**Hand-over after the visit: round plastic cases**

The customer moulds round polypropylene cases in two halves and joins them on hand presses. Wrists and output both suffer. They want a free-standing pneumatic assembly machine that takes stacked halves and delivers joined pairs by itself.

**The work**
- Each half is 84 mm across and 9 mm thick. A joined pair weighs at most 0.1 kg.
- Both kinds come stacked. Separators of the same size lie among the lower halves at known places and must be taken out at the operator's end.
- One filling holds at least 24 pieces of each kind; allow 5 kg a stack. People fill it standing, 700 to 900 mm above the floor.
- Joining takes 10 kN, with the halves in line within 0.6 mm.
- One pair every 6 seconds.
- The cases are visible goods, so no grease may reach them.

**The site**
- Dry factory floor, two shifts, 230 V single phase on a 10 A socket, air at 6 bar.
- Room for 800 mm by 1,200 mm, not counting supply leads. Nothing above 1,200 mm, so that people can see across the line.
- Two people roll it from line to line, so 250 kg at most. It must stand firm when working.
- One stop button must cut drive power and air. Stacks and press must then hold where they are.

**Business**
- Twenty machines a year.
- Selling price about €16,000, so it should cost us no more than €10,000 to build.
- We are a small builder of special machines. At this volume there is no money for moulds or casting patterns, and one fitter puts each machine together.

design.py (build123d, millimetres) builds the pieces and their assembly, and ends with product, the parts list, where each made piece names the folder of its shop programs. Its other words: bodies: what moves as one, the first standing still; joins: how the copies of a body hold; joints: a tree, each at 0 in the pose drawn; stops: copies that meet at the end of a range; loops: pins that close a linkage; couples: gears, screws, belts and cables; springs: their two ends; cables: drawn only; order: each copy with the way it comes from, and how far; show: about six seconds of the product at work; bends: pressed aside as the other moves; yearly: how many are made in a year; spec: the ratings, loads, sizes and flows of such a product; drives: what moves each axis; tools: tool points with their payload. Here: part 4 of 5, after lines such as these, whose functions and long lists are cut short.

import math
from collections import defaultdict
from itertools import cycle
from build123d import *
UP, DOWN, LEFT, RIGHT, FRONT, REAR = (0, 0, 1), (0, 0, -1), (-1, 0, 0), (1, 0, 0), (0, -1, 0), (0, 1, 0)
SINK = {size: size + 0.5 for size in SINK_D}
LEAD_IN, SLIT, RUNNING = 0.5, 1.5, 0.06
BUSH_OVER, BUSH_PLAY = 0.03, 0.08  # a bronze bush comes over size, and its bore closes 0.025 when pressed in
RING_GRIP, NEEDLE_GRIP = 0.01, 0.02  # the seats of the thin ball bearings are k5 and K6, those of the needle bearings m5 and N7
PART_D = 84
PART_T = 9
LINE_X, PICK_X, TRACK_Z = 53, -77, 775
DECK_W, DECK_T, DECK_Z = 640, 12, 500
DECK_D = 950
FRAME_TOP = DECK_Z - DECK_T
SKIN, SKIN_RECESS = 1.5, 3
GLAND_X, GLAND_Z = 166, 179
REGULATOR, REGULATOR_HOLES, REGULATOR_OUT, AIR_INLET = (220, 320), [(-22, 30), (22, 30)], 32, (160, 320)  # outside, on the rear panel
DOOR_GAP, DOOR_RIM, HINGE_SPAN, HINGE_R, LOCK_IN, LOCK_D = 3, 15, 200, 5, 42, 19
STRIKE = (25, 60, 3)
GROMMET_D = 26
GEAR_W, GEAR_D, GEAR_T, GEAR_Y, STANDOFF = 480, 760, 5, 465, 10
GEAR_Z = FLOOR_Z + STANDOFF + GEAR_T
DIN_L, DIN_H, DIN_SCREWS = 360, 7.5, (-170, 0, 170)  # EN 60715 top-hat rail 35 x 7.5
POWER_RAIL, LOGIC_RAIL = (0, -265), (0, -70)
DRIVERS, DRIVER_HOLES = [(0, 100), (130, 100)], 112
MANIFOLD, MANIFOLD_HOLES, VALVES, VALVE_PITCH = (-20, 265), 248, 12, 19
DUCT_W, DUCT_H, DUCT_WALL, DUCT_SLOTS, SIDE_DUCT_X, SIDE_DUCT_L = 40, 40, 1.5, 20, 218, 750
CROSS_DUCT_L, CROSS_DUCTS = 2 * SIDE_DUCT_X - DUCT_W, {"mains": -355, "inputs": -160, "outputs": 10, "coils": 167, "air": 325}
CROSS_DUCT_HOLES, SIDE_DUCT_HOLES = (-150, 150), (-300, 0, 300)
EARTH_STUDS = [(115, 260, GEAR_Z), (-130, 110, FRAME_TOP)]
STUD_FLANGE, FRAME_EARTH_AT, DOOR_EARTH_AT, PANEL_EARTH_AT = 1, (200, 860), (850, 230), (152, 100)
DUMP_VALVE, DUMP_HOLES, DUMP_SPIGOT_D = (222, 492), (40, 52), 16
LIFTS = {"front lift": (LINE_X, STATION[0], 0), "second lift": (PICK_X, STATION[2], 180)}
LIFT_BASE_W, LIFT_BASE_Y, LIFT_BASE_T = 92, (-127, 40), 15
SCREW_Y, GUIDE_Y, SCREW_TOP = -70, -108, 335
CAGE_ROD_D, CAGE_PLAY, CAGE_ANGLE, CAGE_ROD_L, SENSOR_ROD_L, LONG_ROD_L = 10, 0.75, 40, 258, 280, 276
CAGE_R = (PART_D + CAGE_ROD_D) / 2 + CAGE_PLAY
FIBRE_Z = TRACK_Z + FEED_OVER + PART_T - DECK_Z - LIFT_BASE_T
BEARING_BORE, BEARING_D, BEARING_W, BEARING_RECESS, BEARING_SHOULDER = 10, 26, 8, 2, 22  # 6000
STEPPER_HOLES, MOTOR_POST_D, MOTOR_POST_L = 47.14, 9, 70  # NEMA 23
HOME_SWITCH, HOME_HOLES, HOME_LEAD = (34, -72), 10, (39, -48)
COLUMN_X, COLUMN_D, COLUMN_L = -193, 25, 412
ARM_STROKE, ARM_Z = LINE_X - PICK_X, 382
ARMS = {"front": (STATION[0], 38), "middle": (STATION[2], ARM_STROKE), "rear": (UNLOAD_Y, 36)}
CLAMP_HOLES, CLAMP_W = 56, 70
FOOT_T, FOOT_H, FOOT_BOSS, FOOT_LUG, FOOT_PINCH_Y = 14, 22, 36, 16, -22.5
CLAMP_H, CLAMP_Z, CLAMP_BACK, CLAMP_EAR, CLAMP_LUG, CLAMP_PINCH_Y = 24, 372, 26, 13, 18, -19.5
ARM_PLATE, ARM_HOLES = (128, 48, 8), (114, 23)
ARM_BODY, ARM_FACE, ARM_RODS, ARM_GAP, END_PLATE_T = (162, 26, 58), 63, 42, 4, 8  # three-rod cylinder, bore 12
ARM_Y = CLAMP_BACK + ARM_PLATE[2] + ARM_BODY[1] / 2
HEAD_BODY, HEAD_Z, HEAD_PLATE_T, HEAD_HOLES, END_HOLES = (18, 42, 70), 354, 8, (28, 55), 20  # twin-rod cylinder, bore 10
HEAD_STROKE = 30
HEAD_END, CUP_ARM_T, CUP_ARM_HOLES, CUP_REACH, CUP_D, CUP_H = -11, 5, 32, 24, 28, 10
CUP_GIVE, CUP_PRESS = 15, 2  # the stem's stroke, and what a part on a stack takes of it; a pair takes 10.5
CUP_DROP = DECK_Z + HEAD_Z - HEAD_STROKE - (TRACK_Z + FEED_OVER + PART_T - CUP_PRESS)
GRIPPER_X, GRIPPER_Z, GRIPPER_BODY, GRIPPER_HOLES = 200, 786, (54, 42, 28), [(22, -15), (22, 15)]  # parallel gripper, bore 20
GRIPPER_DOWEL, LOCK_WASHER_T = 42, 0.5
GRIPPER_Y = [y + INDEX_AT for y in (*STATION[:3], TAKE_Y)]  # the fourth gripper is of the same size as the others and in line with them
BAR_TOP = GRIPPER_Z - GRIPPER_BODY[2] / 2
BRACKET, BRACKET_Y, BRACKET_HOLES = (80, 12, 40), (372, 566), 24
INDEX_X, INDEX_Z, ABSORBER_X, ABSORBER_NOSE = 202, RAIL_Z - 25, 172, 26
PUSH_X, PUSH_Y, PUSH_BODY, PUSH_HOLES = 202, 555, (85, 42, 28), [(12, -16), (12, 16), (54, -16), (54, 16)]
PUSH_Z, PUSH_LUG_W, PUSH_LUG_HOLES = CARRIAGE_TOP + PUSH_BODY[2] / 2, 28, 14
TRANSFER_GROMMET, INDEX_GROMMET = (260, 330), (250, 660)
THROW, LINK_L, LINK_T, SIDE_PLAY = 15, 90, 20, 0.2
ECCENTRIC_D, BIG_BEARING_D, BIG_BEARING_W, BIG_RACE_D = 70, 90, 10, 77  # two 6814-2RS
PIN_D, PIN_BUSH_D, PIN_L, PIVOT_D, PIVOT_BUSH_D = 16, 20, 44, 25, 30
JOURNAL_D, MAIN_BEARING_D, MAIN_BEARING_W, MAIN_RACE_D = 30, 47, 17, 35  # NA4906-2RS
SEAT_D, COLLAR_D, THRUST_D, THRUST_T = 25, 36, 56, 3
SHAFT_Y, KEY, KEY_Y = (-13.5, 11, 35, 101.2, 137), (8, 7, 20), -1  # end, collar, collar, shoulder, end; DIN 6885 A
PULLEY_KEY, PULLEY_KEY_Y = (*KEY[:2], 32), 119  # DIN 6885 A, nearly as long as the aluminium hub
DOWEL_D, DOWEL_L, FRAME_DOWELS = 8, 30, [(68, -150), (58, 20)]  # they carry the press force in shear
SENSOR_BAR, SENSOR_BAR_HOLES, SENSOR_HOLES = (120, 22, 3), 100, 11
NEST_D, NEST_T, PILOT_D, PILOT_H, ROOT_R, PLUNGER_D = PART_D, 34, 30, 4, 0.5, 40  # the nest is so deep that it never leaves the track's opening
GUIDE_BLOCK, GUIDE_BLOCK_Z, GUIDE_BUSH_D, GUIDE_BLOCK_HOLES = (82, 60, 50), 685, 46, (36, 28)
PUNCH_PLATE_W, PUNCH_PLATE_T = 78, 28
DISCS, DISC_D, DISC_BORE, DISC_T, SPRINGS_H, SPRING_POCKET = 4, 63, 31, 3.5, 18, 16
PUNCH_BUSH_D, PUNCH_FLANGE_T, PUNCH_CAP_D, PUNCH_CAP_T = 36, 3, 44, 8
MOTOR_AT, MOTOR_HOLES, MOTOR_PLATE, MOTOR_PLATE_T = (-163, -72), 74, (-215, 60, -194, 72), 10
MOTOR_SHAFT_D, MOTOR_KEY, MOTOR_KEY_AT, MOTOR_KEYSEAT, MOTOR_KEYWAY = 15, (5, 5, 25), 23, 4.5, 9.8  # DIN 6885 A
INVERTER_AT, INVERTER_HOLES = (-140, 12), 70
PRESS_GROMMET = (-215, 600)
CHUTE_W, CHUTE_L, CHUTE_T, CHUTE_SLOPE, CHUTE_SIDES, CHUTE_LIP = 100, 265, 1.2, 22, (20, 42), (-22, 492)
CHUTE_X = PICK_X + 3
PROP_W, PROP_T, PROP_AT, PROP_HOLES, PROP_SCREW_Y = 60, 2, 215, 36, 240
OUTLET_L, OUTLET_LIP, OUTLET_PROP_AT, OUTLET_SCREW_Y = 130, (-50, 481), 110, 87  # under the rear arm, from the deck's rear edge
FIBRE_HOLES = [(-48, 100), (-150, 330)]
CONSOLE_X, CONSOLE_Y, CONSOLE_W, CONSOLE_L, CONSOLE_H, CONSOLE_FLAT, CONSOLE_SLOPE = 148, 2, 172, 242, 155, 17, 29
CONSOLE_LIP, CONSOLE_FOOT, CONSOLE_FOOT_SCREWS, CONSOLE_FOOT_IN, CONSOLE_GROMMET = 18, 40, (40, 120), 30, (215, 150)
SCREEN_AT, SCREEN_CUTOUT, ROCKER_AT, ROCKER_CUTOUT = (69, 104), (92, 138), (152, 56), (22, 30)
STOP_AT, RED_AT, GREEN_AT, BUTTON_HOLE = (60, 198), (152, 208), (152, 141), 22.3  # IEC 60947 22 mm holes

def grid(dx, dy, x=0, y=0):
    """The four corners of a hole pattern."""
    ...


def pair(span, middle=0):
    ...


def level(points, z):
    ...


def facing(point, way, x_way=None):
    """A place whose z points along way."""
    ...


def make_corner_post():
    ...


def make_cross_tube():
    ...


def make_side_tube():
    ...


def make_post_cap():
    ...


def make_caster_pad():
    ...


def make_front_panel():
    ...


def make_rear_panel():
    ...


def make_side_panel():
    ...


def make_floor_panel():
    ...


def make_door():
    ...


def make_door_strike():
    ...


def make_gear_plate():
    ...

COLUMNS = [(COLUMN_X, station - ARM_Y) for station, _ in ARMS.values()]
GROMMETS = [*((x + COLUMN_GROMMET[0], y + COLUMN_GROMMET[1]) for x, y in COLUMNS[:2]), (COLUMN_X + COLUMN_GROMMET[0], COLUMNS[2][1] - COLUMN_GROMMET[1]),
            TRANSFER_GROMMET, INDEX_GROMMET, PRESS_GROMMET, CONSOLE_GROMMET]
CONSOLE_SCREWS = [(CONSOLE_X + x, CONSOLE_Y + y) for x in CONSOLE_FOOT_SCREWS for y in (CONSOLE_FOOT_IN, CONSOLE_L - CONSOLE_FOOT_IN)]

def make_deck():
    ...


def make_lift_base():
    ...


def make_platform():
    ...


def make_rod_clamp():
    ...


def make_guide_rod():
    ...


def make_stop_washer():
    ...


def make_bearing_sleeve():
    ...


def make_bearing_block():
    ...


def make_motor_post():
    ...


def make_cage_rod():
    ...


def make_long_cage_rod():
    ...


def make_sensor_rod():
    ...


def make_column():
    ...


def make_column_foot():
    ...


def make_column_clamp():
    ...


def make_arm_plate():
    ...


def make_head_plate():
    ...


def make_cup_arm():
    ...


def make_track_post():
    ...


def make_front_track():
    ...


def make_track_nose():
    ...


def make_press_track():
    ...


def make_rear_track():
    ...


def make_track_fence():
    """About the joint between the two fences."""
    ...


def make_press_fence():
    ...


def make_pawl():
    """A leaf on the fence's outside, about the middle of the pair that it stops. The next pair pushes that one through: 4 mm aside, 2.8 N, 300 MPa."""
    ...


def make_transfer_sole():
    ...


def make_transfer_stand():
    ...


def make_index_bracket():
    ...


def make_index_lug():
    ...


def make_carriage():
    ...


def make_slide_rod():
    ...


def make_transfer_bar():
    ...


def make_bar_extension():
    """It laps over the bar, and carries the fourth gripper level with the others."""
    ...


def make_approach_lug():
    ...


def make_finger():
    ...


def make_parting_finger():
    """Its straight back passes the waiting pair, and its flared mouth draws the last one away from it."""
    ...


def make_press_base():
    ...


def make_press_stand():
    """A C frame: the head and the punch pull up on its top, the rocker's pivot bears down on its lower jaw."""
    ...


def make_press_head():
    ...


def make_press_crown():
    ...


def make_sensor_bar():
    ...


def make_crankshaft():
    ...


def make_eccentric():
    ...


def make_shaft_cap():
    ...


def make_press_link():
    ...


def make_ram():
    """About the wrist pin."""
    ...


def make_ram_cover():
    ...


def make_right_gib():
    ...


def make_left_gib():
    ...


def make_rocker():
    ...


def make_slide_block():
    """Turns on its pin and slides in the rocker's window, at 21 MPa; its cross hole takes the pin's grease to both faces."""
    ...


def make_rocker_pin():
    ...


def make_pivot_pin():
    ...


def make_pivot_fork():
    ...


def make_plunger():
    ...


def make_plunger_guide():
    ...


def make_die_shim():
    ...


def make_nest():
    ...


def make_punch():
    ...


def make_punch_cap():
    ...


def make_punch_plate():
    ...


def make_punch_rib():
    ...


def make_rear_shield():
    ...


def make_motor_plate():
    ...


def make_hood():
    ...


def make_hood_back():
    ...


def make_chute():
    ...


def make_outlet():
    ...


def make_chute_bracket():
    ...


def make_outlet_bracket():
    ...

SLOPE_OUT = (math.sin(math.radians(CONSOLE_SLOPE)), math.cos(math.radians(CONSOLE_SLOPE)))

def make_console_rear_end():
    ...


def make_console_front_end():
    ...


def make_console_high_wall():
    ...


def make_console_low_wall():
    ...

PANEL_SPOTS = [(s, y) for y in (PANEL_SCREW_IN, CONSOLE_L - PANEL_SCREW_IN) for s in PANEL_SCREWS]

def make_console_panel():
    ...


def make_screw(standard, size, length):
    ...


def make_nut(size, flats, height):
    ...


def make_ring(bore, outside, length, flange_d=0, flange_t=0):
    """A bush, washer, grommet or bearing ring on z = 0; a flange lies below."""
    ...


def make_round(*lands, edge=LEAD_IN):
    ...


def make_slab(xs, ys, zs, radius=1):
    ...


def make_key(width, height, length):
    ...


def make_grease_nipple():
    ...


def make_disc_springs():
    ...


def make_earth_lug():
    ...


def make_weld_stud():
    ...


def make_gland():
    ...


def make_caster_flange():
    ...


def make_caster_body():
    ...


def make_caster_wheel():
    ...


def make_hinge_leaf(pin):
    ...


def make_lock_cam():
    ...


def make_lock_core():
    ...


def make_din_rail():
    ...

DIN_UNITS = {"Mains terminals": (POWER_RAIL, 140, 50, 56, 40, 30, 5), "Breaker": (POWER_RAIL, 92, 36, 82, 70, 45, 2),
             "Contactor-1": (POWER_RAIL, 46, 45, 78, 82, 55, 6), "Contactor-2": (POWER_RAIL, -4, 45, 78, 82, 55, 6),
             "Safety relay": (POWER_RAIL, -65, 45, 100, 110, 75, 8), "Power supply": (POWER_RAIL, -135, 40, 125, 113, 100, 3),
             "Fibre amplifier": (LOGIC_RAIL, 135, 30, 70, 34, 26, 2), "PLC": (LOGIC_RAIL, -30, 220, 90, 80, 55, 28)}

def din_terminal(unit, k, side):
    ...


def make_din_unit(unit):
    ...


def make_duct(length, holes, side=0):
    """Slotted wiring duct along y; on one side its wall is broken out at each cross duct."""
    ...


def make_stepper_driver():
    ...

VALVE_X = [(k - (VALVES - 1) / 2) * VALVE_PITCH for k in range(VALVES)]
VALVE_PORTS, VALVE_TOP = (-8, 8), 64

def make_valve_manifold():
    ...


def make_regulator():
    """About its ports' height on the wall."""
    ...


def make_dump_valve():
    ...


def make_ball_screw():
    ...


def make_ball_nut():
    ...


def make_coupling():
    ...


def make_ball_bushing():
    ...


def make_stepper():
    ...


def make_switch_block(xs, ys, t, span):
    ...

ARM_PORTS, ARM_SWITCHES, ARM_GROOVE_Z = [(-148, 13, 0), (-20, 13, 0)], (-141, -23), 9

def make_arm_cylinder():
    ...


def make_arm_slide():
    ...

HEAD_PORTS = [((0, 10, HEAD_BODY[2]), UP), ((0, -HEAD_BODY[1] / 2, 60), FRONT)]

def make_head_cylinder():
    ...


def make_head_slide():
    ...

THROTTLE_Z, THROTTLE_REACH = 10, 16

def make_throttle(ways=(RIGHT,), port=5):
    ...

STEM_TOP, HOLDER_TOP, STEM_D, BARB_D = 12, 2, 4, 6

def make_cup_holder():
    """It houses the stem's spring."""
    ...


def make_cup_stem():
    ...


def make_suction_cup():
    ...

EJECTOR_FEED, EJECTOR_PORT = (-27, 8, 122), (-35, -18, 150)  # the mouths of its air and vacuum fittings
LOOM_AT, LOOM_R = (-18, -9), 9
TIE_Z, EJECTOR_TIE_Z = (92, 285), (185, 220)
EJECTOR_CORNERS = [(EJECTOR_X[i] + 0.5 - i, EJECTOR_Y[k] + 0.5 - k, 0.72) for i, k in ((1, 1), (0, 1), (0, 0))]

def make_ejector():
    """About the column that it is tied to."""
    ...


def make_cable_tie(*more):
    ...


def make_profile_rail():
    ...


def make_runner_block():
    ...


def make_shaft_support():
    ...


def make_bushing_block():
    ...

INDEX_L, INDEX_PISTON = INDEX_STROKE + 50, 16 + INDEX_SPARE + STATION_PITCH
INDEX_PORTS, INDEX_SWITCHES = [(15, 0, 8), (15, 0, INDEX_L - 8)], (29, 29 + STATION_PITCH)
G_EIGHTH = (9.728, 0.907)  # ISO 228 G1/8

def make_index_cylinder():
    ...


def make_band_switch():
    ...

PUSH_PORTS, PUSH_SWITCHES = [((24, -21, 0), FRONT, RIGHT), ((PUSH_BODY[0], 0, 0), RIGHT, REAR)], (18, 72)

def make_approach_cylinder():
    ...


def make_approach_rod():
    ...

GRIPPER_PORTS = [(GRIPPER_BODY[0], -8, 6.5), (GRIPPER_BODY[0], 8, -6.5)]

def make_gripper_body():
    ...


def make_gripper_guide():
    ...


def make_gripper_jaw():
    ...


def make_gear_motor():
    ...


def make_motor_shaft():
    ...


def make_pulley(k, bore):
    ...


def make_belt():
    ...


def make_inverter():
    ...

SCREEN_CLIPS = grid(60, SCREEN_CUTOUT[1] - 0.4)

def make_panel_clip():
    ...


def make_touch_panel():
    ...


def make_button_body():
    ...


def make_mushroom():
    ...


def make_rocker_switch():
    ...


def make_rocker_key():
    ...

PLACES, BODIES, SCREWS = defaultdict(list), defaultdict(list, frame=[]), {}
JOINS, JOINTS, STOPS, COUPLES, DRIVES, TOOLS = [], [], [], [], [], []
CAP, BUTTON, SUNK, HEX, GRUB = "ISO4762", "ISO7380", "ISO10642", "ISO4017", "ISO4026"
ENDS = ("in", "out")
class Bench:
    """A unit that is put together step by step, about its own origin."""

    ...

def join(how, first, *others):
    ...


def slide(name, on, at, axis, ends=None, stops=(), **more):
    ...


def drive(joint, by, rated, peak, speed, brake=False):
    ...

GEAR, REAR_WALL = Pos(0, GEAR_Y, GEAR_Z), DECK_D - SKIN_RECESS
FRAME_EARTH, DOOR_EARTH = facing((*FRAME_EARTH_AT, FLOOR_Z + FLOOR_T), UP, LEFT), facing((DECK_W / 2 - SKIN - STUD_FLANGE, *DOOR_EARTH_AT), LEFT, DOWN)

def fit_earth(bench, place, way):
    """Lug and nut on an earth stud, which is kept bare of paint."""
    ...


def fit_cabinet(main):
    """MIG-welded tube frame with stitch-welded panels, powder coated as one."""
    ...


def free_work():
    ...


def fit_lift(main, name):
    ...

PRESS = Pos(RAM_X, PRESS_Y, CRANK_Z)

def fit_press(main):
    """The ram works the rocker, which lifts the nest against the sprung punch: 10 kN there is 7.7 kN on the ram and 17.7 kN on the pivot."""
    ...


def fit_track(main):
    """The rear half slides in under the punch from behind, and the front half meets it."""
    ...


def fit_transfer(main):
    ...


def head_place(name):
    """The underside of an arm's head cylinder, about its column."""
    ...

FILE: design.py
def fit_arm(main, name):
    (station, out), arm, lower, give = ARMS[name], name + " arm", name + " head", name + " cup"
    origin = Pos(COLUMN_X, station - ARM_Y, DECK_Z)
    stand, unit, head = Bench(name + " column", origin), Bench(arm, origin), Bench(lower, origin * head_place(name), arm)
    foot = stand.put("Column foot")
    column = stand.put("Column")
    stand.screw(CAP, 5, 25, [(SINK[5] - FOOT_LUG, FOOT_PINCH_Y, FOOT_T / 2)], LEFT)

    barrel, end = Pos(ARM_FACE, ARM_Y, ARM_Z), ARM_FACE + ARM_GAP + out
    cylinder, rods, *_ = unit.step([unit.copy("Arm cylinder", barrel), unit.copy("Arm slide", Pos(end, ARM_Y, ARM_Z), arm),
                                    *(unit.copy(f"Arm {end_name} switch", barrel * Pos(x, ARM_BODY[1] / 2, ARM_GROOVE_Z)) for end_name, x in zip(ENDS, ARM_SWITCHES))])
    unit.put_all("Throttle", [barrel * facing(at, REAR, DOWN) for at in ARM_PORTS], REAR)
    unit.put("Arm plate", facing((0, CLAMP_BACK + ARM_PLATE[2], ARM_Z), FRONT, RIGHT), FRONT)
    unit.screw(CAP, 4, 12, [(x, CLAMP_BACK + SINK[4], z) for x, z in grid(*ARM_HOLES, 0, ARM_Z)], FRONT)
    clamp = unit.put("Column clamp", Pos(0, 0, CLAMP_Z - CLAMP_H / 2), FRONT)
    unit.screw(CAP, 6, 20, [(x, CLAMP_BACK - CLAMP_EAR, CLAMP_Z) for x in pair(CLAMP_HOLES)], FRONT)
    unit.put("Head plate", facing((end + END_PLATE_T, ARM_Y, HEAD_Z), RIGHT, REAR), RIGHT, body=arm)
    unit.screw(CAP, 4, 10, [(end + END_PLATE_T + HEAD_PLATE_T - SINK[4], ARM_Y, z) for z in pair(END_HOLES, ARM_Z)], RIGHT, arm)

    twin, plunger, *_ = head.step([head.copy("Head cylinder"), head.copy("Head slide", body=lower),
                                   *(head.copy(f"Head {end_name} switch", Pos(0, y, z)) for end_name, y, z in zip(ENDS, pair(HEAD_BODY[1] + 2), (40, 16)))])
    for at, way in HEAD_PORTS:
        head.put("Throttle", facing(at, way, LEFT), way)
    head.put("Cup arm", Pos(0, 0, HEAD_END - CUP_ARM_T), DOWN, body=lower)
    head.screw(CAP, 3, 12, [(0, y, HEAD_END - CUP_ARM_T) for y in pair(CUP_ARM_HOLES)], DOWN, lower)
    holder, stem = head.step([head.copy("Cup holder", Pos(CUP_REACH, 0), lower), head.copy("Cup stem", Pos(CUP_REACH, 0), give)], UP, 140)
    cup = head.put("Suction cup", Pos(CUP_REACH, 0, -CUP_DROP), DOWN, body=give)
    join("press", stem, cup)
    unit.mount(head, RIGHT)
    unit.screw(CAP, 3, 20, [(head_place(name) * Pos(HEAD_BODY[0] / 2 - SINK[3], 0, z)).position for z in HEAD_HOLES], RIGHT, arm)
    stand.mount(unit, UP, 100)
    stand.screw(CAP, 5, 25, [(SINK[5] - CLAMP_LUG, CLAMP_PINCH_Y, CLAMP_Z)], LEFT)
    join("clamp", column, foot, clamp)
    main.mount(stand)

    dress = Bench(name + " ejector", origin)
    dress.screw(CAP, 6, 25, [(x, 0, FOOT_T) for x in pair(CLAMP_HOLES)])
    ejector = dress.put("Ejector", way=LEFT)
    for z in EJECTOR_TIE_Z:
        join("tie", dress.put("Ejector tie", Pos(0, 0, z), in_place="tied"), column, ejector)
    for z in TIE_Z:
        join("tie", column, dress.put("Cable tie", Pos(0, 0, z), in_place="tied"))
    main.steps += dress.steps

    slide(arm, "frame", unit.point(ARM_FACE, ARM_Y, ARM_Z), RIGHT, (-out, ARM_STROKE - out), [(rods, cylinder)] * 2)
    slide(lower, arm, head.point(0, 0, 0), DOWN, (0, HEAD_STROKE), [(plunger, twin)] * 2)
    slide(give, lower, head.point(CUP_REACH, 0, 0), UP, (0, CUP_GIVE), [(stem, holder)] * 2)
    drive(arm, (cylinder, rods), 51, 68, 300)
    drive(lower, (twin, plunger), 60, 94, 200)
    TOOLS.append({"on": cup, "at": head.point(CUP_REACH, 0, -CUP_DROP), "payload_kg": 0.1})

def fit_chutes(main):
    for piece, origin, lip, screw_y in (("Chute", Pos(CHUTE_X, 0), CHUTE_LIP, PROP_SCREW_Y), ("Outlet", Pos(PICK_X, DECK_D) * Rot(0, 0, 180), OUTLET_LIP, OUTLET_SCREW_Y)):
        unit = Bench(piece.lower(), origin)
        join("weld", unit.put(piece, Pos(0, *lip) * Rot(CHUTE_SLOPE, 0, 0)), unit.put(piece + " bracket", Pos(0, screw_y, DECK_Z), DOWN))  # spot welds
        main.mount(unit)
        main.screw(BUTTON, 5, 12, [unit.point(x, screw_y, DECK_Z + PROP_T) for x in pair(PROP_HOLES)])


CONSOLE = Pos(CONSOLE_X, CONSOLE_Y, DECK_Z)
PANEL_EARTH = facing((*PANEL_EARTH_AT, -SKIN - STUD_FLANGE), DOWN, LEFT)
PANEL_OUT = (SLOPE_OUT[0], 0, SLOPE_OUT[1])
PANEL = CONSOLE * Pos(CONSOLE_FLAT, 0, CONSOLE_H) * Rot(0, CONSOLE_SLOPE, 0) * Pos(0, 0, SKIN)


def fit_console(main):
    shell, panel = Bench("console shell"), Bench("console panel", PANEL)
    high = shell.put("Console high wall", CONSOLE)
    ends = [shell.put("Console front end", CONSOLE * facing((0, 0, 0), REAR, LEFT), FRONT), shell.put("Console rear end", CONSOLE * facing((0, CONSOLE_L, 0), FRONT, RIGHT), REAR)]
    low = shell.put("Console low wall", CONSOLE * facing((CONSOLE_W - SKIN, 0, 0), RIGHT, REAR), RIGHT)
    nuts = shell.put_all("Clinch nut", [PANEL * facing((s, y, -2 * SKIN), DOWN) for s, y in PANEL_SPOTS], tuple(-Vector(PANEL_OUT)), 10)
    for k, end in enumerate(ends):
        join("weld", end, high, low)  # TIG, dressed
        join("press", end, *nuts[2 * k:2 * k + 2])
    main.mount(shell, RIGHT, 200)
    main.screw(BUTTON, 5, 12, level(CONSOLE_SCREWS, DECK_Z + SKIN))
    sheet = panel.put("Console panel", Pos(0, 0, -SKIN))
    join("weld", sheet, panel.put("Panel earth stud", PANEL_EARTH, DOWN, 20))
    fit_earth(panel, PANEL_EARTH, DOWN)
    case, glass = panel.step([panel.copy("Touch panel", Pos(*SCREEN_AT)), panel.copy("Touch screen", Pos(*SCREEN_AT))])
    join("glue", case, glass)  # as sold
    for u, v in SCREEN_CLIPS:
        way = REAR if v > 0 else FRONT
        join("clamp", panel.put("Panel clip", facing((SCREEN_AT[0] + u, SCREEN_AT[1] + v, 0), UP, way), way, 8), case)
    join("snap", sheet, panel.step([panel.copy("Rocker switch", Pos(*ROCKER_AT)), panel.copy("Rocker key", Pos(*ROCKER_AT))])[0])
    for at, parts in ((STOP_AT, ("Stop switch", "Stop mushroom")), (RED_AT, ("Push button", "Red cap")), (GREEN_AT, ("Push button", "Green cap"))):
        panel.step([panel.copy(piece, Pos(*at)) for piece in parts])
        panel.put("Ring nut", facing((*at, -SKIN), DOWN), DOWN)
    main.mount(panel, PANEL_OUT)
    main.screw(BUTTON, 4, 8, [panel.point(s, y, 0) for s, y in PANEL_SPOTS], PANEL_OUT)


# Screws in the press and in whatever moves go in with medium threadlocker
MACHINE = Bench("machine")
fit_cabinet(MACHINE)
fit_press(MACHINE)
for lift_name in LIFTS:
    fit_lift(MACHINE, lift_name)
free_work()
fit_track(MACHINE)
fit_chutes(MACHINE)
fit_console(MACHINE)
fit_transfer(MACHINE)
for arm_name in ARMS:
    fit_arm(MACHINE, arm_name)


# ---------------------------------------------------------------- tubes and wires
CABLES = []
TUBE_4, HOSE, LEAD, FIBRE = (4, "#ececea plastic"), (8, "#d9d2ae plastic"), (2.5, "#cfd0d0 plastic"), (3, "#d8d4c8 plastic")
SIGNAL, POWER, CORD, EARTH = (4, "grey plastic"), (6, "black rubber"), (7.5, "black rubber"), (3, "#7ab030 plastic")
WRAP, LOOM_APART = (9, "#e6e7e6 plastic"), 4.4  # spiral wrap round two tubes and their leads
RISER_WRAP = (19, WRAP[1])  # round all that climbs from a side duct to one grommet
FREE_INPUTS, FREE_OUTPUTS, FREE_VALVES = (iter(range(n)) for n in (DIN_UNITS["PLC"][-1], DIN_UNITS["PLC"][-1], VALVES))
LANES = cycle([(off, z) for z in (9, 17, 25) for off in (-10, 5, -5, 10, 0)])  # where each next line lies in the ducts
DUCT_BEND, DUCT_CLEAR, RISER_Z = 18, 65, 270


def on(body, *points, origin=Location()):
    return [(body, (origin * Pos(*p)).position) for p in points]


def lay(kind, *runs, sweep=70, whole=True):
    """A line through the corners of its runs, each corner rounded over sweep at most. A wrap covers only part of its loom's last leg."""
    corners = [corner for run in runs for corner in run]
    legs = [b[1] - a[1] for a, b in zip(corners, corners[1:])]
    shares = [leg.length * ((0.85 if whole else 1) if k in (0, len(legs) - 1) else 0.5) for k, leg in enumerate(legs)]
    through = [(*corners[0], legs[0])]
    for k, (body, at) in enumerate(corners[1:-1]):
        ducted = 0 < at.Z - GEAR_Z < DUCT_H and abs(at.Y - GEAR_Y) < GEAR_D / 2
        back = min(shares[k], shares[k + 1], max(DUCT_BEND, 3 * kind[0]) if ducted else sweep)
        through += [(body, at - legs[k].normalized() * back, legs[k]), (body, at + legs[k + 1].normalized() * back, legs[k + 1])]
    through.append((*corners[-1], legs[-1]))
    through = through[:1] + [b for a, b in zip(through, through[1:]) if (b[1] - a[1]).length > 1]
    CABLES.append({"d": kind[0], "finish": kind[1], "through": [[body, [round(v, 2) for v in at], [round(v, 4) for v in way.normalized()]] for body, at, way in through]})


def strand(run, dx, dy):
    """One line of a loom that starts upright, set off from its middle."""
    ways = [(b[1] - a[1]).normalized() for a, b in zip(run, run[1:])]
    off, line = Vector(dx, dy, 0), []
    for (body, at), before, after in zip(run, ways[:1] + ways, ways + ways[-1:]):
        off -= before * (off.dot(before + after) / before.dot(before + after))
        line.append((body, at + off))
    return line


def into_duct(end, off, z):
    """From a terminal or port (x, y, z on the gear plate, and its duct) up, over and down into that cross duct."""
    x, y, top, duct = end
    lane, high = CROSS_DUCTS[duct] + off, max(top + 30, DUCT_CLEAR)
    return [(x, y, top), (x, y, high), (x, lane, high), (x, lane, z)]


def wire(kind, end, *runs, **how):
    """A line from a terminal or port through the ducts, and up out of the side duct that is nearest to its runs."""
    (off, z), goal, reach = next(LANES), runs[0][0][1] - GEAR.position, SIDE_DUCT_L / 2 - 10
    way, x, y = into_duct(end, off, z), math.copysign(SIDE_DUCT_X, goal.X) + off, max(-reach, min(goal.Y, reach))
    way.append((x, way[-1][1], z))
    if abs(y - way[-1][1]) > 2 * DUCT_BEND:
        way.append((x, y, z))
    lay(kind, on("frame", *way, (x, way[-1][1], 2 * DUCT_H + z), origin=GEAR), *runs, **how)


def connect(kind, a, b):
    """A line between two terminals: through the ducts, or as a bridge between neighbours."""
    off, z = next(LANES)
    there, back, x = into_duct(a, off, z), into_duct(b, off, z)[::-1], math.copysign(SIDE_DUCT_X, a[0] + b[0]) + off
    if a[3] != b[3]:
        there += [(x, there[-1][1], z), (x, back[0][1], z)]
    elif abs(a[0] - b[0]) < 3 * DUCT_BEND and abs(a[1] - b[1]) < 2 * DUCT_BEND:
        high = max(there[1][2], back[2][2])
        there, back = [a[:3], (*a[:2], high)], [(*b[:2], high), b[:3]]
    lay(kind, on("frame", *there, *back, origin=GEAR))


def terminal(unit, k, side):
    rail, along = DIN_UNITS[unit][:2]
    u, v, z = din_terminal(unit, k, side)
    return rail[0] + along + u, rail[1] + v, DIN_H + z - 4, list(CROSS_DUCTS)[(rail == LOGIC_RAIL) + (side > 0)]


def plc_input():
    return terminal("PLC", next(FREE_INPUTS), -1)


def plc_output():
    return terminal("PLC", next(FREE_OUTPUTS), 1)


def valve():
    """Wires the next valve's coil, and gives its two ports."""
    x = MANIFOLD[0] + VALVE_X[next(FREE_VALVES)]
    connect(LEAD, plc_output(), (x, MANIFOLD[1] - 55, 56, "coils"))
    return [(x, MANIFOLD[1] + y, VALVE_TOP - 4, "air") for y in VALVE_PORTS]


def through_deck(x, y, top=30):
    return on("frame", (x, y, RISER_Z), (x, y, DECK_Z + top))


def into_throttle(body, place, lead=28, side=1):
    return on(body, (side * (THROTTLE_REACH + lead), 0, THROTTLE_Z), (side * (THROTTLE_REACH - 4), 0, THROTTLE_Z), origin=place)


# The arch of each arm's loom and of its vacuum tube, about the column
ARCHES = {"front": ([(-44, 0, 460), (0, 19, 531), (58, 39, 531), (84, 46, 484)], [(-2, 15, 541), (100, 45, 541), (154, 47, 460)]),
          "middle": ([(-26, -4, 425), (45, 12, 472), (130, 32, 482), (178, 42, 462)], [(45, 8, 480), (120, 32, 484), (195, 47, 522), (268, 47, 470), (246, 47, 395)]),
          "rear": ([(-28, -4, 465), (-2, 8, 516), (42, 28, 516), (64, 40, 462)], [(-4, 4, 524), (52, 24, 524), (82, 44, 446), (124, 47, 446), (152, 47, 470), (186, 47, 440), (152, 47, 395)])}


def dress_arm(name, arm_valve, head_valve, vacuum_valve):
    arm, give, (arch, vacuum) = name + " arm", name + " cup", ARCHES[name]
    number = list(ARMS).index(name)
    origin = Pos(*COLUMNS[number], DECK_Z)
    head, barrel, (gx, gy) = origin * head_place(name), origin * Pos(ARM_FACE, ARM_Y, ARM_Z), GROMMETS[number]
    here = lambda *points: on("frame", *points, origin=origin)
    climb = through_deck(gx - 2, gy, 28) + here((*LOOM_AT, 62), (*LOOM_AT, 270), (*LOOM_AT, 312))
    back = strand(climb + here((-24, 38, 322)), 0, LOOM_APART)
    over = strand(climb + here((-30, -5, 350), *arch[:-2]) + on(arm, *arch[-2:], origin=origin), 0, -LOOM_APART)
    lay(WRAP, over[:-1], [(arm, (over[-1][1] + over[-2][1]) / 2)], whole=False)
    for port, dx, at in zip(arm_valve, (-2.1, 2.1), ARM_PORTS):
        wire(TUBE_4, port, strand(back, dx, 0), into_throttle("frame", barrel * facing(at, REAR, DOWN), 42))
    for spot, x in zip(((0, -2.7), (0, 2.7)), ARM_SWITCHES):
        wire(LEAD, plc_input(), strand(back, *spot), on("frame", (x, 42, -55), (x, 54, ARM_GROOVE_Z), (x, 16, ARM_GROOVE_Z), origin=barrel))
    for port, dx, (at, way) in zip(head_valve, (-2.1, 2.1), HEAD_PORTS):
        wire(TUBE_4, port, strand(over, dx, 0), into_throttle(arm, head * facing(at, way, LEFT), 18))
    wire(LEAD, plc_input(), strand(over, 0, -2.7), on(arm, (-42, -24, 44), (-3, -24, 44), origin=head))
    wire(LEAD, plc_input(), strand(over, 0, 2.7), on(arm, (-16, 26, 95), (0, 24, 60), (0, 24, 25), origin=head))
    (fx, fy, fz), (px, py, pz) = EJECTOR_FEED, EJECTOR_PORT
    wire(TUBE_4, vacuum_valve[0], through_deck(gx + 7, gy, 45), here((fx - 6, (gy - COLUMNS[number][1]) / 2, 70), (fx - 6, fy, fz - 34), (fx, fy, fz - 16), (fx, fy, fz + 4)))
    lay(TUBE_4, here((px, py + 4, pz), (px, py - 20, pz), (-46, -20, 230), (-41, -7, 350), (arch[0][0] - 8, *arch[0][1:]), vacuum[0]),
        on(arm, *vacuum[1:], origin=origin), on(give, (CUP_REACH, 0, STEM_TOP - 4), origin=head))


def dress_press():
    riser, here = through_deck(*PRESS_GROMMET, 120), lambda *points: on("frame", *points, origin=PRESS)
    (ix, iz), (mx, mz) = INVERTER_AT, MOTOR_AT
    wire(POWER, terminal("Contactor-2", 0, -1), strand(riser, -5, 0), here((-76, 70, -130), (-68, 70, iz), (ix + 48, 70, iz)))
    for start, spot, y in ((plc_output(), (2, 1), 45), (terminal("Safety relay", 3, 1), (1, 6), 56)):  # run, and safe torque off
        wire(SIGNAL, start, strand(riser, *spot), here((-72, y, -130), (-70, y, iz), (ix + 48, y, iz)))
    lay(POWER, here((ix + 30, 15, iz - 24), (mx + 53, 12, mz + 20)))
    wire(LEAD, plc_input(), strand(riser, 3, -4), here((-74, -40, -130), (-72, -45, 0), (-40, -42, 98), (0, -39, 98), (0, -39, 75)))


def dress_lifts():
    for k, (x, y, turn) in enumerate(LIFTS.values()):
        origin, (dx, dy), side = Pos(x, y, DECK_Z) * Rot(0, 0, turn), DRIVERS[1 - k], 1 if turn else -1
        motor, pulses, supply = ((dx + u, dy - 31, 16, "outputs") for u in (-30, 0, 30))
        wire(POWER, motor, on("frame", (side * 75, SCREW_Y, -230), (side * 75, SCREW_Y, -115), (side * 28.5, SCREW_Y, -115), origin=origin))
        connect(SIGNAL, plc_output(), pulses)
        wire(SIGNAL, plc_output(), on("frame", (0, SCREW_Y, -220), (0, SCREW_Y, -MOTOR_POST_L - 94), origin=origin))
        connect(SIGNAL, terminal("Contactor-2", 2, 1), supply)
        wire(LEAD, plc_input(), on("frame", (HOME_LEAD[0], 10, -180), (HOME_LEAD[0], 10, -40), (*HOME_LEAD, -40), (*HOME_LEAD, LIFT_BASE_T + 8), (HOME_SWITCH[0], HOME_SWITCH[1] + 6, LIFT_BASE_T + 8), origin=origin), sweep=10)
        eye = Pos(x, y, DECK_Z + LIFT_BASE_T + FIBRE_Z) * Rot(0, 0, 180 + CAGE_ANGLE) * Pos(CAGE_R + CAGE_ROD_D / 2, 0)
        hang = [(-2, 100, 520), (-4, 116, 575), (-44, 112, 705)] if not turn else [(-150, 340, 620)]
        wire(FIBRE, terminal("Fibre amplifier", k, 1), through_deck(*FIBRE_HOLES[k], 16), on("frame", *hang), on("frame", (48, 0, 0), (10, 0, 0), origin=eye))
    connect(SIGNAL, plc_input(), terminal("Fibre amplifier", 0, -1))


def dress_transfer():
    seats = [Pos(GRIPPER_X, y, GRIPPER_Z) for y in GRIPPER_Y]
    loop = (through_deck(*TRANSFER_GROMMET, 35) + on("frame", (312, 370, 565), (284, 362, 640))
            + on("index", (312, 370, 745), (308, 290, 745), (336, 210, 745)) + on("approach", (305, 160, 757)))
    lay(WRAP, loop[:-1], [("approach", (loop[-1][1] + loop[-2][1]) / 2)], whole=False)
    for port, dx, at in zip(valve(), (-2.1, 2.1), GRIPPER_PORTS):
        tees = [place * facing(at, RIGHT, FRONT) for place in seats]
        wire(TUBE_4, port, strand(loop, dx, 0), into_throttle("approach", tees[0], 30 + at[1]))
        for first, second in zip(tees, tees[1:]):
            bow = on("approach", (first.position + second.position) / 2 + Vector(THROTTLE_Z + 5, 0, -2))
            lay(TUBE_4, into_throttle("approach", first, 15, -1)[::-1], bow, into_throttle("approach", second, 15))
    for k, (place, spot) in enumerate(zip(seats, grid(2.8, 7))):
        out, low = 84 + 3 * k, BAR_TOP - 8 - place.position.Z
        wire(LEAD, plc_input(), strand(loop, *spot), on("approach", *([(GRIPPER_X + out, 185, BAR_TOP - 8)] if k else [])),
             on("approach", *([(out, -55, low)] if k else []), (out - 2, -36, -8), (56, -30, 3), (36, -22, 3), (16, -22, 3), origin=place))
    riser, pusher = through_deck(*INDEX_GROMMET, 60), Pos(PUSH_X, PUSH_Y, PUSH_Z)
    barrel = facing((INDEX_X, BRACKET_Y[1] + BRACKET[1] / 2, INDEX_Z), REAR, RIGHT)
    for port, dy, at in zip(valve(), (-2.1, 2.1), INDEX_PORTS):
        wire(TUBE_4, port, strand(riser, -2.1, dy), into_throttle("frame", barrel * facing(at, RIGHT, REAR)))
    for dy, z in zip((-5, 5), INDEX_SWITCHES):
        wire(LEAD, plc_input(), strand(riser, 0, dy), on("frame", (48, 0, z), (21, 0, z), origin=barrel))
    bight = riser + on("frame", (285, 740, 600)) + on("index", (312, 640, 690))
    for port, dy, (at, way, aim) in zip(valve(), (-2.1, 2.1), PUSH_PORTS):
        wire(TUBE_4, port, strand(bight, 2.1, dy), on("index", *([(325, PUSH_Y, PUSH_Z - 10)] if aim == RIGHT else [])),
             into_throttle("index", pusher * facing(at, way, aim), 75 if aim == RIGHT else 28))
    for spot, x in zip(((5.5, 0), (8.2, 0)), PUSH_SWITCHES):
        wire(LEAD, plc_input(), strand(bight, *spot), on("index", (100, 55, 6), (x, 55, 0), (x, 26, 0), origin=pusher))


CONSOLE_RISER = through_deck(*CONSOLE_GROMMET, -22) + on("frame", (*CONSOLE_GROMMET, DECK_Z + 24))


def to_console(kind, start, spot, at, depth, lead=22):
    wire(kind, start, strand(CONSOLE_RISER, *spot), on("frame", (*at, -depth - lead), (*at, -depth), origin=PANEL))


def dress_supply():
    live = (GEAR * Pos(*terminal("Mains terminals", 0, -1)[:3])).position
    lay(CORD, on("frame", (20, -82, 4), (70, -60, 4), (112, -62, 130), (GLAND_X, -70, GLAND_Z), (GLAND_X, SKIN_RECESS, GLAND_Z), (GLAND_X, 60, GLAND_Z), (live.X, 100, 235), (live.X, live.Y, 235), live))
    connect(POWER, terminal("Mains terminals", 1, 1), terminal("Breaker", 0, 1))
    for start, spot, v in ((terminal("Breaker", 1, -1), (-3.3, -6), -7), (terminal("Power supply", 0, -1), (3.3, -6), 7)):
        to_console(POWER, start, spot, (ROCKER_AT[0], ROCKER_AT[1] + v), 22, 30)
    into_lug = lambda body, place, rise: on(body, (30, 0, rise), (30, 0, 2.5), (16, 0, 2.5), origin=place)
    lay(EARTH, on("frame", *into_duct(terminal("Mains terminals", 2, 1), 0, 0)[:2], origin=GEAR), into_lug("frame", Pos(*EARTH_STUDS[0]), DUCT_CLEAR))
    wire(EARTH, terminal("Mains terminals", 4, -1), into_lug("frame", facing(EARTH_STUDS[1], DOWN, RIGHT), 190))
    wire(EARTH, terminal("Mains terminals", 4, 1), into_lug("frame", FRAME_EARTH, 140))
    lay(EARTH, into_lug("frame", FRAME_EARTH, 70)[::-1], on("frame", (240, 720, 180), (255, 885, 190)), into_lug("door", DOOR_EARTH, 35))  # its loop lets the door open right back
    wire(EARTH, terminal("Mains terminals", 3, -1), CONSOLE_RISER, into_lug("frame", PANEL * PANEL_EARTH, 42))
    connect(SIGNAL, terminal("Power supply", 0, 1), plc_output())
    to_console(SIGNAL, plc_output(), (-7, -1), SCREEN_AT, 30)
    to_console(SIGNAL, plc_input(), (1, 7), RED_AT, 38)
    to_console(SIGNAL, plc_input(), (5, 5), (GREEN_AT[0], GREEN_AT[1] + 5), 38)
    for x, y in GROMMETS:
        lay(RISER_WRAP, on("frame", (x, y, RISER_Z + 40), (x, y, FRAME_TOP - 15)))


def dress_stop():
    """Both contactors have their poles at terminals 0 to 3, the mirror contact at 4 and the coil at 5."""
    relay, first, second = (lambda k, side, unit=unit: terminal(unit, k, side) for unit in ("Safety relay", "Contactor-1", "Contactor-2"))
    connect(POWER, terminal("Power supply", 2, -1), first(0, -1))
    connect(POWER, first(0, 1), second(0, 1))
    for pole in (2, 3):
        connect(SIGNAL, terminal("Power supply", 2, 1), first(pole, 1))
        connect(SIGNAL, first(pole, -1), second(pole, -1))
    connect(SIGNAL, second(3, 1), plc_output())  # the outputs' common
    connect(SIGNAL, terminal("Power supply", 1, 1), relay(0, 1))
    connect(SIGNAL, relay(1, 1), plc_input())
    connect(SIGNAL, relay(6, 1), first(5, 1))
    connect(SIGNAL, relay(7, 1), second(5, 1))
    to_console(SIGNAL, relay(1, -1), (-5, 5), STOP_AT, 38)
    connect(LEAD, relay(7, -1), second(4, -1))  # the reset loop
    connect(LEAD, second(4, 1), first(4, 1))
    for start, spot, u in ((first(4, -1), (8, -1), 4), (relay(6, -1), (5, 0), -4)):
        to_console(LEAD, start, spot, (GREEN_AT[0] + u, GREEN_AT[1] - 4), 38)
    for start, u in ((relay(2, 1), -5), (plc_input(), 5)):  # the dump valve's coil and its pressure switch
        wire(SIGNAL, start, on("frame", (u, 0, RISER_Z), (u, 0, FRAME_TOP - 75), origin=Pos(*DUMP_VALVE)))


def dress_air():
    (dx, dy), (rx, z), y, port, feed = DUMP_VALVE, REGULATOR, REAR_WALL + REGULATOR_OUT, FRAME_TOP - 25, (MANIFOLD[1] + GEAR_Y, GEAR_Z + 17)
    lay(HOSE, on("frame", (96, -71, 4), (185, -37, 4), (232, -8, 4), (205, 120, 4), (205, y, 4), (rx + 70, y, 30), (rx + 70, y, z), (rx + 16, y, z)), sweep=45)
    lay(HOSE, on("frame", (rx - 16, y, z), (AIR_INLET[0], y, z), (AIR_INLET[0], 880, z), (dx, 600, port), (dx, dy + 28, port)), sweep=30)
    lay(HOSE, on("frame", (dx - 22, dy, port), (155, dy, port), (155, feed[0], 340), (155, *feed), (MANIFOLD[0] + 115.5, *feed)))


ARM_VALVES = {arm_name: [valve() for _ in range(3)] for arm_name in ARMS}
for arm_name in reversed(ARMS):
    dress_arm(arm_name, *ARM_VALVES[arm_name])
dress_press()
dress_lifts()
dress_transfer()
dress_supply()
dress_stop()
dress_air()


if __name__ == "__main__":
    corner_post = make_corner_post()
    post_cap = make_post_cap()
    cross_tube = make_cross_tube()
    side_tube = make_side_tube()
    floor_panel = make_floor_panel()
    standoff = make_ring(4, 7.1, STANDOFF)
    front_panel = make_front_panel()
    rear_panel = make_rear_panel()
    side_panel = make_side_panel()
    door_strike = make_door_strike()
    caster_pad = make_caster_pad()
    door = make_door()
    hinge_pin_leaf = make_hinge_leaf(True)
    hinge_eye_leaf = make_hinge_leaf(False)
    earth_stud = make_weld_stud()
    earth_lug = make_earth_lug()
    nut_m5 = make_nut(5, 8, 4.7)
    lock_barrel = make_ring(12, LOCK_D, DOOR_RIM + STRIKE[2] - 0.1, 23, 3)
    lock_core = make_lock_core()
    lock_nut = make_nut(LOCK_D, 22, 4)
    lock_cam = make_lock_cam()
    caster_flange = make_caster_flange()
    caster_body = make_caster_body()
    caster_foot = make_round((44, 0, 10), (12, 10, 29), (45, 29, 42))
    caster_wheel = make_caster_wheel()
    hex_bolt_m6x12 = make_screw(HEX, 6, 12)
    button_screw_m5x10 = make_screw(BUTTON, 5, 10)
    cable_gland = make_gland()
    gland_nut = make_nut(16, 22, 5)
    grommet = make_ring(22, GROMMET_D + 0.6, DECK_T, 30, 1.5)
    filter_regulator = make_regulator()
    gear_plate = make_gear_plate()
    din_rail = make_din_rail()
    button_screw_m4x6 = make_screw(BUTTON, 4, 6)
    mains_terminals = make_din_unit("Mains terminals")
    breaker = make_din_unit("Breaker")
    contactor = make_din_unit("Contactor-1")
    safety_relay = make_din_unit("Safety relay")
    power_supply = make_din_unit("Power supply")
    fibre_amplifier = make_din_unit("Fibre amplifier")
    plc = make_din_unit("PLC")
    stepper_driver = make_stepper_driver()
    button_screw_m4x10 = make_screw(BUTTON, 4, 10)
    valve_manifold = make_valve_manifold()
    blanking_plug = make_round((4, -4, 0), (6, 0, 12), edge=0.3)
    cross_duct = make_duct(CROSS_DUCT_L, CROSS_DUCT_HOLES)
    left_duct = make_duct(SIDE_DUCT_L, SIDE_DUCT_HOLES, 1)
    right_duct = make_duct(SIDE_DUCT_L, SIDE_DUCT_HOLES, -1)
    button_screw_m5x12 = make_screw(BUTTON, 5, 12)
    button_screw_m4x12 = make_screw(BUTTON, 4, 12)
    deck = make_deck()
    dump_valve = make_dump_valve()
    cap_screw_m5x20 = make_screw(CAP, 5, 20)
    countersunk_screw_m6x20 = make_screw(SUNK, 6, 20)
    press_stand = make_press_stand()
    dowel_8x30 = make_round((DOWEL_D, 0, DOWEL_L))
    press_base = make_press_base()
    countersunk_screw_m10x35 = make_screw(SUNK, 10, 35)
    pivot_fork = make_pivot_fork()
    countersunk_screw_m6x70 = make_screw(SUNK, 6, 70)
    rocker = make_rocker()
    pivot_bush = make_ring(PIVOT_D + BUSH_PLAY, PIVOT_BUSH_D + BUSH_OVER, LINK_T)
    slide_block = make_slide_block()
    pivot_pin = make_pivot_pin()
    set_screw_m4x8 = make_screw(GRUB, 4, 8)
    grease_nipple = make_grease_nipple()
    plunger_guide = make_plunger_guide()
    cap_screw_m8x30 = make_screw(CAP, 8, 30)
    plunger_bush = make_ring(PLUNGER_D + BUSH_OVER, GUIDE_BUSH_D + BUSH_OVER, GUIDE_BLOCK[2])
    plunger = make_plunger()
    rocker_pin = make_rocker_pin()
    die_shim = make_die_shim()
    nest = make_nest()
    cap_screw_m8x45 = make_screw(CAP, 8, 45)
    punch_plate = make_punch_plate()
    punch_bush = make_ring(PILOT_D + BUSH_PLAY, PUNCH_BUSH_D + BUSH_OVER, PUNCH_PLATE_T - SPRING_POCKET, PUNCH_CAP_D, PUNCH_FLANGE_T)
    disc_springs = make_disc_springs()
    punch = make_punch()
    punch_cap = make_punch_cap()
    cap_screw_m10x25 = make_screw(CAP, 10, 25)
    punch_rib = make_punch_rib()
    cap_screw_m5x50 = make_screw(CAP, 5, 50)
    cap_screw_m10x30 = make_screw(CAP, 10, 30)
    rear_shield = make_rear_shield()
    cap_screw_m4x30 = make_screw(CAP, 4, 30)
    press_head = make_press_head()
    main_bearing_outer_ring = make_ring(MAIN_RACE_D, MAIN_BEARING_D + NEEDLE_GRIP, MAIN_BEARING_W)
    main_bearing_inner_ring = make_ring(JOURNAL_D, MAIN_RACE_D - RUNNING, MAIN_BEARING_W)
    crankshaft = make_crankshaft()
    thrust_washer = make_ring(JOURNAL_D + 0.2, THRUST_D, THRUST_T)
    key = make_key(*KEY)
    pulley_key = make_key(*PULLEY_KEY)
    ram = make_ram()
    right_gib = make_right_gib()
    left_gib = make_left_gib()
    cap_screw_m6x30 = make_screw(CAP, 6, 30)
    pin_16x45 = make_round((PIN_D + 0.012, 0, 45))
    press_link = make_press_link()
    pin_bush = make_ring(PIN_D + BUSH_PLAY, PIN_BUSH_D + BUSH_OVER, LINK_T)
    link_bearing_outer_ring = make_ring(BIG_RACE_D, BIG_BEARING_D + RING_GRIP, BIG_BEARING_W)
    link_bearing_inner_ring = make_ring(ECCENTRIC_D, BIG_RACE_D - RUNNING, BIG_BEARING_W)
    eccentric = make_eccentric()
    shaft_cap = make_shaft_cap()
    cap_screw_m6x8 = make_screw(CAP, 6, 8)
    ram_cover = make_ram_cover()
    washer_m8 = make_ring(8.4, 16, 1.6)
    hex_bolt_m8x30 = make_screw(HEX, 8, 30)
    press_crown = make_press_crown()
    sensor_bar = make_sensor_bar()
    top_centre_switch = make_switch_block(pair(18), (-36, 14), 17, SENSOR_HOLES)
    cap_screw_m3x20 = make_screw(CAP, 3, 20)
    gear_motor = make_gear_motor()
    gear_motor_shaft = make_motor_shaft()
    motor_key = make_key(*MOTOR_KEY)
    motor_plate = make_motor_plate()
    button_screw_m8x20 = make_screw(BUTTON, 8, 20)
    inverter = make_inverter()
    cap_screw_m4x16 = make_screw(CAP, 4, 16)
    crank_pulley = make_pulley(0, SEAT_D)
    set_screw_m5x10 = make_screw(GRUB, 5, 10)
    motor_pulley = make_pulley(1, MOTOR_SHAFT_D)
    toothed_belt = make_belt()
    hood = make_hood()
    hood_back = make_hood_back()
    hex_bolt_m6x20 = make_screw(HEX, 6, 20)
    cap_screw_m10x35 = make_screw(CAP, 10, 35)
    lift_base = make_lift_base()
    ball_bushing = make_ball_bushing()
    cap_screw_m4x12 = make_screw(CAP, 4, 12)
    platform = make_platform()
    rod_clamp = make_rod_clamp()
    cap_screw_m5x16 = make_screw(CAP, 5, 16)
    guide_rod = make_guide_rod()
    stop_washer = make_stop_washer()
    cap_screw_m6x16 = make_screw(CAP, 6, 16)
    bearing_block = make_bearing_block()
    bearing_outer_ring = make_ring(15.7, BEARING_D, BEARING_W)
    bearing_inner_ring = make_ring(BEARING_BORE, 15.1, BEARING_W)
    cap_screw_m4x25 = make_screw(CAP, 4, 25)
    ball_screw = make_ball_screw()
    ball_nut = make_ball_nut()
    bearing_sleeve = make_bearing_sleeve()
    thin_nut_m10 = make_nut(10, 16, 5)
    coupling = make_coupling()
    motor_post = make_motor_post()
    stepper_motor = make_stepper()
    stepper_rotor = make_round((8, -54, -46), (30, -46, -10), (8, -10, 21))
    cage_rod = make_cage_rod()
    sensor_rod = make_sensor_rod()
    cap_screw_m6x20 = make_screw(CAP, 6, 20)
    home_switch = make_switch_block(pair(18), pair(12), 10, HOME_HOLES)
    cap_screw_m3x16 = make_screw(CAP, 3, 16)
    fibre_head = make_round((4, -9, 0), (7, 0, 3), (4, 3, 10), edge=0.3)
    orange_part = make_round((PART_D, 0, PART_T))
    blue_part = make_round((PART_D, 0, PART_T))
    long_cage_rod = make_long_cage_rod()
    rear_track = make_rear_track()
    front_track = make_front_track()
    press_fence = make_press_fence()
    track_fence = make_track_fence()
    track_nose = make_track_nose()
    press_track = make_press_track()
    button_screw_m3x8 = make_screw(BUTTON, 3, 8)
    pawl = make_pawl()
    washer_m3 = make_ring(3.2, 7, 0.5)
    button_screw_m3x4 = make_screw(BUTTON, 3, 4)
    track_post = make_track_post()
    countersunk_screw_m5x20 = make_screw(SUNK, 5, 20)
    chute = make_chute()
    chute_bracket = make_chute_bracket()
    outlet = make_outlet()
    outlet_bracket = make_outlet_bracket()
    console_high_wall = make_console_high_wall()
    console_front_end = make_console_front_end()
    console_rear_end = make_console_rear_end()

    console_low_wall = make_console_low_wall()
    clinch_nut = make_ring(4, 7.9, 2, 5.4, 0.9)
    console_panel = make_console_panel()
    panel_earth_stud = make_weld_stud()
    touch_panel = make_touch_panel()
    touch_screen = make_slab(pair(64), pair(104), (5.5, 6.5))
    panel_clip = make_panel_clip()
    rocker_switch = make_rocker_switch()
    rocker_key = make_rocker_key()
    stop_switch = make_round((20, -38, -14), (22, -14, 0), (28, 0, 16))
    stop_mushroom = make_mushroom()
    ring_nut = make_ring(22, 28, 5)
    push_button = make_button_body()
    red_cap = make_round((22, 5, 10.5))
    green_cap = make_round((22, 5, 10.5))
    button_screw_m4x8 = make_screw(BUTTON, 4, 8)
    transfer_stand = make_transfer_stand()
    transfer_sole = make_transfer_sole()
    profile_rail = make_profile_rail()
    runner_block = make_runner_block()
    index_bracket = make_index_bracket()
    index_cylinder = make_index_cylinder()
    index_rod = make_round((10, -54, INDEX_PISTON), (25 - RUNNING, INDEX_PISTON, INDEX_PISTON + 15))
    index_switch = make_band_switch()
    nose_nut = make_nut(22, 30, 7)
    index_throttle = make_throttle(port=G_EIGHTH[0])
    shock_absorber = make_round((10, ABSORBER_NOSE - 48, ABSORBER_NOSE))
    rod_nut = make_nut(10, 16, 5)
    index_lug = make_index_lug()
    carriage = make_carriage()
    countersunk_screw_m5x16 = make_screw(SUNK, 5, 16)
    slide_rod = make_slide_rod()
    bushing_block = make_bushing_block()
    shaft_support = make_shaft_support()
    cap_screw_m4x20 = make_screw(CAP, 4, 20)
    approach_cylinder = make_approach_cylinder()
    approach_rod = make_approach_rod()
    approach_in_switch = make_slab(pair(18), (0, 5), pair(4))
    approach_out_switch = make_slab(pair(18), (0, 5), pair(4))
    throttle = make_throttle()
    transfer_bar = make_transfer_bar()
    bar_extension = make_bar_extension()
    countersunk_screw_m5x25 = make_screw(SUNK, 5, 25)
    approach_lug = make_approach_lug()
    gripper_body = make_gripper_body()
    gripper_guide = make_gripper_guide()
    gripper_jaw = make_gripper_jaw()
    gripper_switch = make_slab(pair(14), pair(6), pair(4))
    finger = make_finger()
    button_screw_m4x16 = make_screw(BUTTON, 4, 16)
    tee_throttle = make_throttle((LEFT, RIGHT))
    dowel_4x10 = make_round((4, 0, 10), edge=0.3)
    lock_washer = make_ring(4.3, 7, LOCK_WASHER_T)
    parting_finger = make_parting_finger()
    cap_screw_m8x20 = make_screw(CAP, 8, 20)
    column_foot = make_column_foot()
    column = make_column()
    cap_screw_m5x25 = make_screw(CAP, 5, 25)
    arm_cylinder = make_arm_cylinder()
    arm_slide = make_arm_slide()
    arm_in_switch = make_slab(pair(22), (-4, 3), pair(4))
    arm_out_switch = make_slab(pair(22), (-4, 3), pair(4))
    arm_plate = make_arm_plate()
    column_clamp = make_column_clamp()
    head_plate = make_head_plate()
    cap_screw_m4x10 = make_screw(CAP, 4, 10)
    head_cylinder = make_head_cylinder()
    head_slide = make_head_slide()
    head_in_switch = make_slab(pair(6), pair(8), pair(18))
    head_out_switch = make_slab(pair(6), pair(8), pair(18))
    cup_arm = make_cup_arm()
    cap_screw_m3x12 = make_screw(CAP, 3, 12)
    cup_holder = make_cup_holder()
    cup_stem = make_cup_stem()
    suction_cup = make_suction_cup()
    cap_screw_m6x25 = make_screw(CAP, 6, 25)
    ejector = make_ejector()
    ejector_tie = make_cable_tie(*EJECTOR_CORNERS)
    cable_tie = make_cable_tie()
    assembly = Compound(children=[
        *[place * corner_post for place in PLACES["Corner post"]],  # Corner post
        *[place * post_cap for place in PLACES["Post cap"]],  # Post cap
        *[place * cross_tube for place in PLACES["Cross tube"]],  # Cross tube
        *[place * side_tube for place in PLACES["Side tube"]],  # Side tube
        *[place * floor_panel for place in PLACES["Floor panel"]],  # Floor panel
        *[place * standoff for place in PLACES["Standoff"]],  # Standoff
        *[place * front_panel for place in PLACES["Front panel"]],  # Front panel
        *[place * rear_panel for place in PLACES["Rear panel"]],  # Rear panel
        *[place * side_panel for place in PLACES["Side panel"]],  # Side panel
        *[place * door_strike for place in PLACES["Door strike"]],  # Door strike
        *[place * caster_pad for place in PLACES["Caster pad"]],  # Caster pad
        *[place * door for place in PLACES["Door"]],  # Door
        *[place * hinge_pin_leaf for place in PLACES["Hinge pin leaf"]],  # Hinge pin leaf
        *[place * hinge_eye_leaf for place in PLACES["Hinge eye leaf"]],  # Hinge eye leaf
        *[place * earth_stud for place in PLACES["Earth stud"]],  # Earth stud
        *[place * earth_lug for place in PLACES["Earth lug"]],  # Earth lug
        *[place * nut_m5 for place in PLACES["Nut M5"]],  # Nut M5
        *[place * lock_barrel for place in PLACES["Lock barrel"]],  # Lock barrel
        *[place * lock_core for place in PLACES["Lock core"]],  # Lock core
        *[place * lock_nut for place in PLACES["Lock nut"]],  # Lock nut
        *[place * lock_cam for place in PLACES["Lock cam"]],  # Lock cam
        *[place * caster_flange for place in PLACES["Caster flange"]],  # Caster flange
        *[place * caster_body for place in PLACES["Caster body"]],  # Caster body
        *[place * caster_foot for place in PLACES["Caster foot"]],  # Caster foot
        *[place * caster_wheel for place in PLACES["Caster wheel"]],  # Caster wheel
        *[place * hex_bolt_m6x12 for place in PLACES["Hex bolt M6x12"]],  # Hex bolt M6x12
        *[place * button_screw_m5x10 for place in PLACES["Button screw M5x10"]],  # Button screw M5x10
        *[place * cable_gland for place in PLACES["Cable gland"]],  # Cable gland
        *[place * gland_nut for place in PLACES["Gland nut"]],  # Gland nut
        *[place * grommet for place in PLACES["Grommet"]],  # Grommet
        *[place * filter_regulator for place in PLACES["Filter regulator"]],  # Filter regulator
        *[place * gear_plate for place in PLACES["Gear plate"]],  # Gear plate
        *[place * din_rail for place in PLACES["DIN rail"]],  # DIN rail
        *[place * button_screw_m4x6 for place in PLACES["Button screw M4x6"]],  # Button screw M4x6
        *[place * mains_terminals for place in PLACES["Mains terminals"]],  # Mains terminals
        *[place * breaker for place in PLACES["Breaker"]],  # Breaker
        *[place * contactor for place in PLACES["Contactor"]],  # Contactor
        *[place * safety_relay for place in PLACES["Safety relay"]],  # Safety relay
        *[place * power_supply for place in PLACES["Power supply"]],  # Power supply
        *[place * fibre_amplifier for place in PLACES["Fibre amplifier"]],  # Fibre amplifier
        *[place * plc for place in PLACES["PLC"]],  # PLC
        *[place * stepper_driver for place in PLACES["Stepper driver"]],  # Stepper driver
        *[place * button_screw_m4x10 for place in PLACES["Button screw M4x10"]],  # Button screw M4x10
        *[place * valve_manifold for place in PLACES["Valve manifold"]],  # Valve manifold
        *[place * blanking_plug for place in PLACES["Blanking plug"]],  # Blanking plug
        *[place * cross_duct for place in PLACES["Cross duct"]],  # Cross duct
        *[place * left_duct for place in PLACES["Left duct"]],  # Left duct
        *[place * right_duct for place in PLACES["Right duct"]],  # Right duct
        *[place * button_screw_m5x12 for place in PLACES["Button screw M5x12"]],  # Button screw M5x12
        *[place * button_screw_m4x12 for place in PLACES["Button screw M4x12"]],  # Button screw M4x12
        *[place * deck for place in PLACES["Deck"]],  # Deck
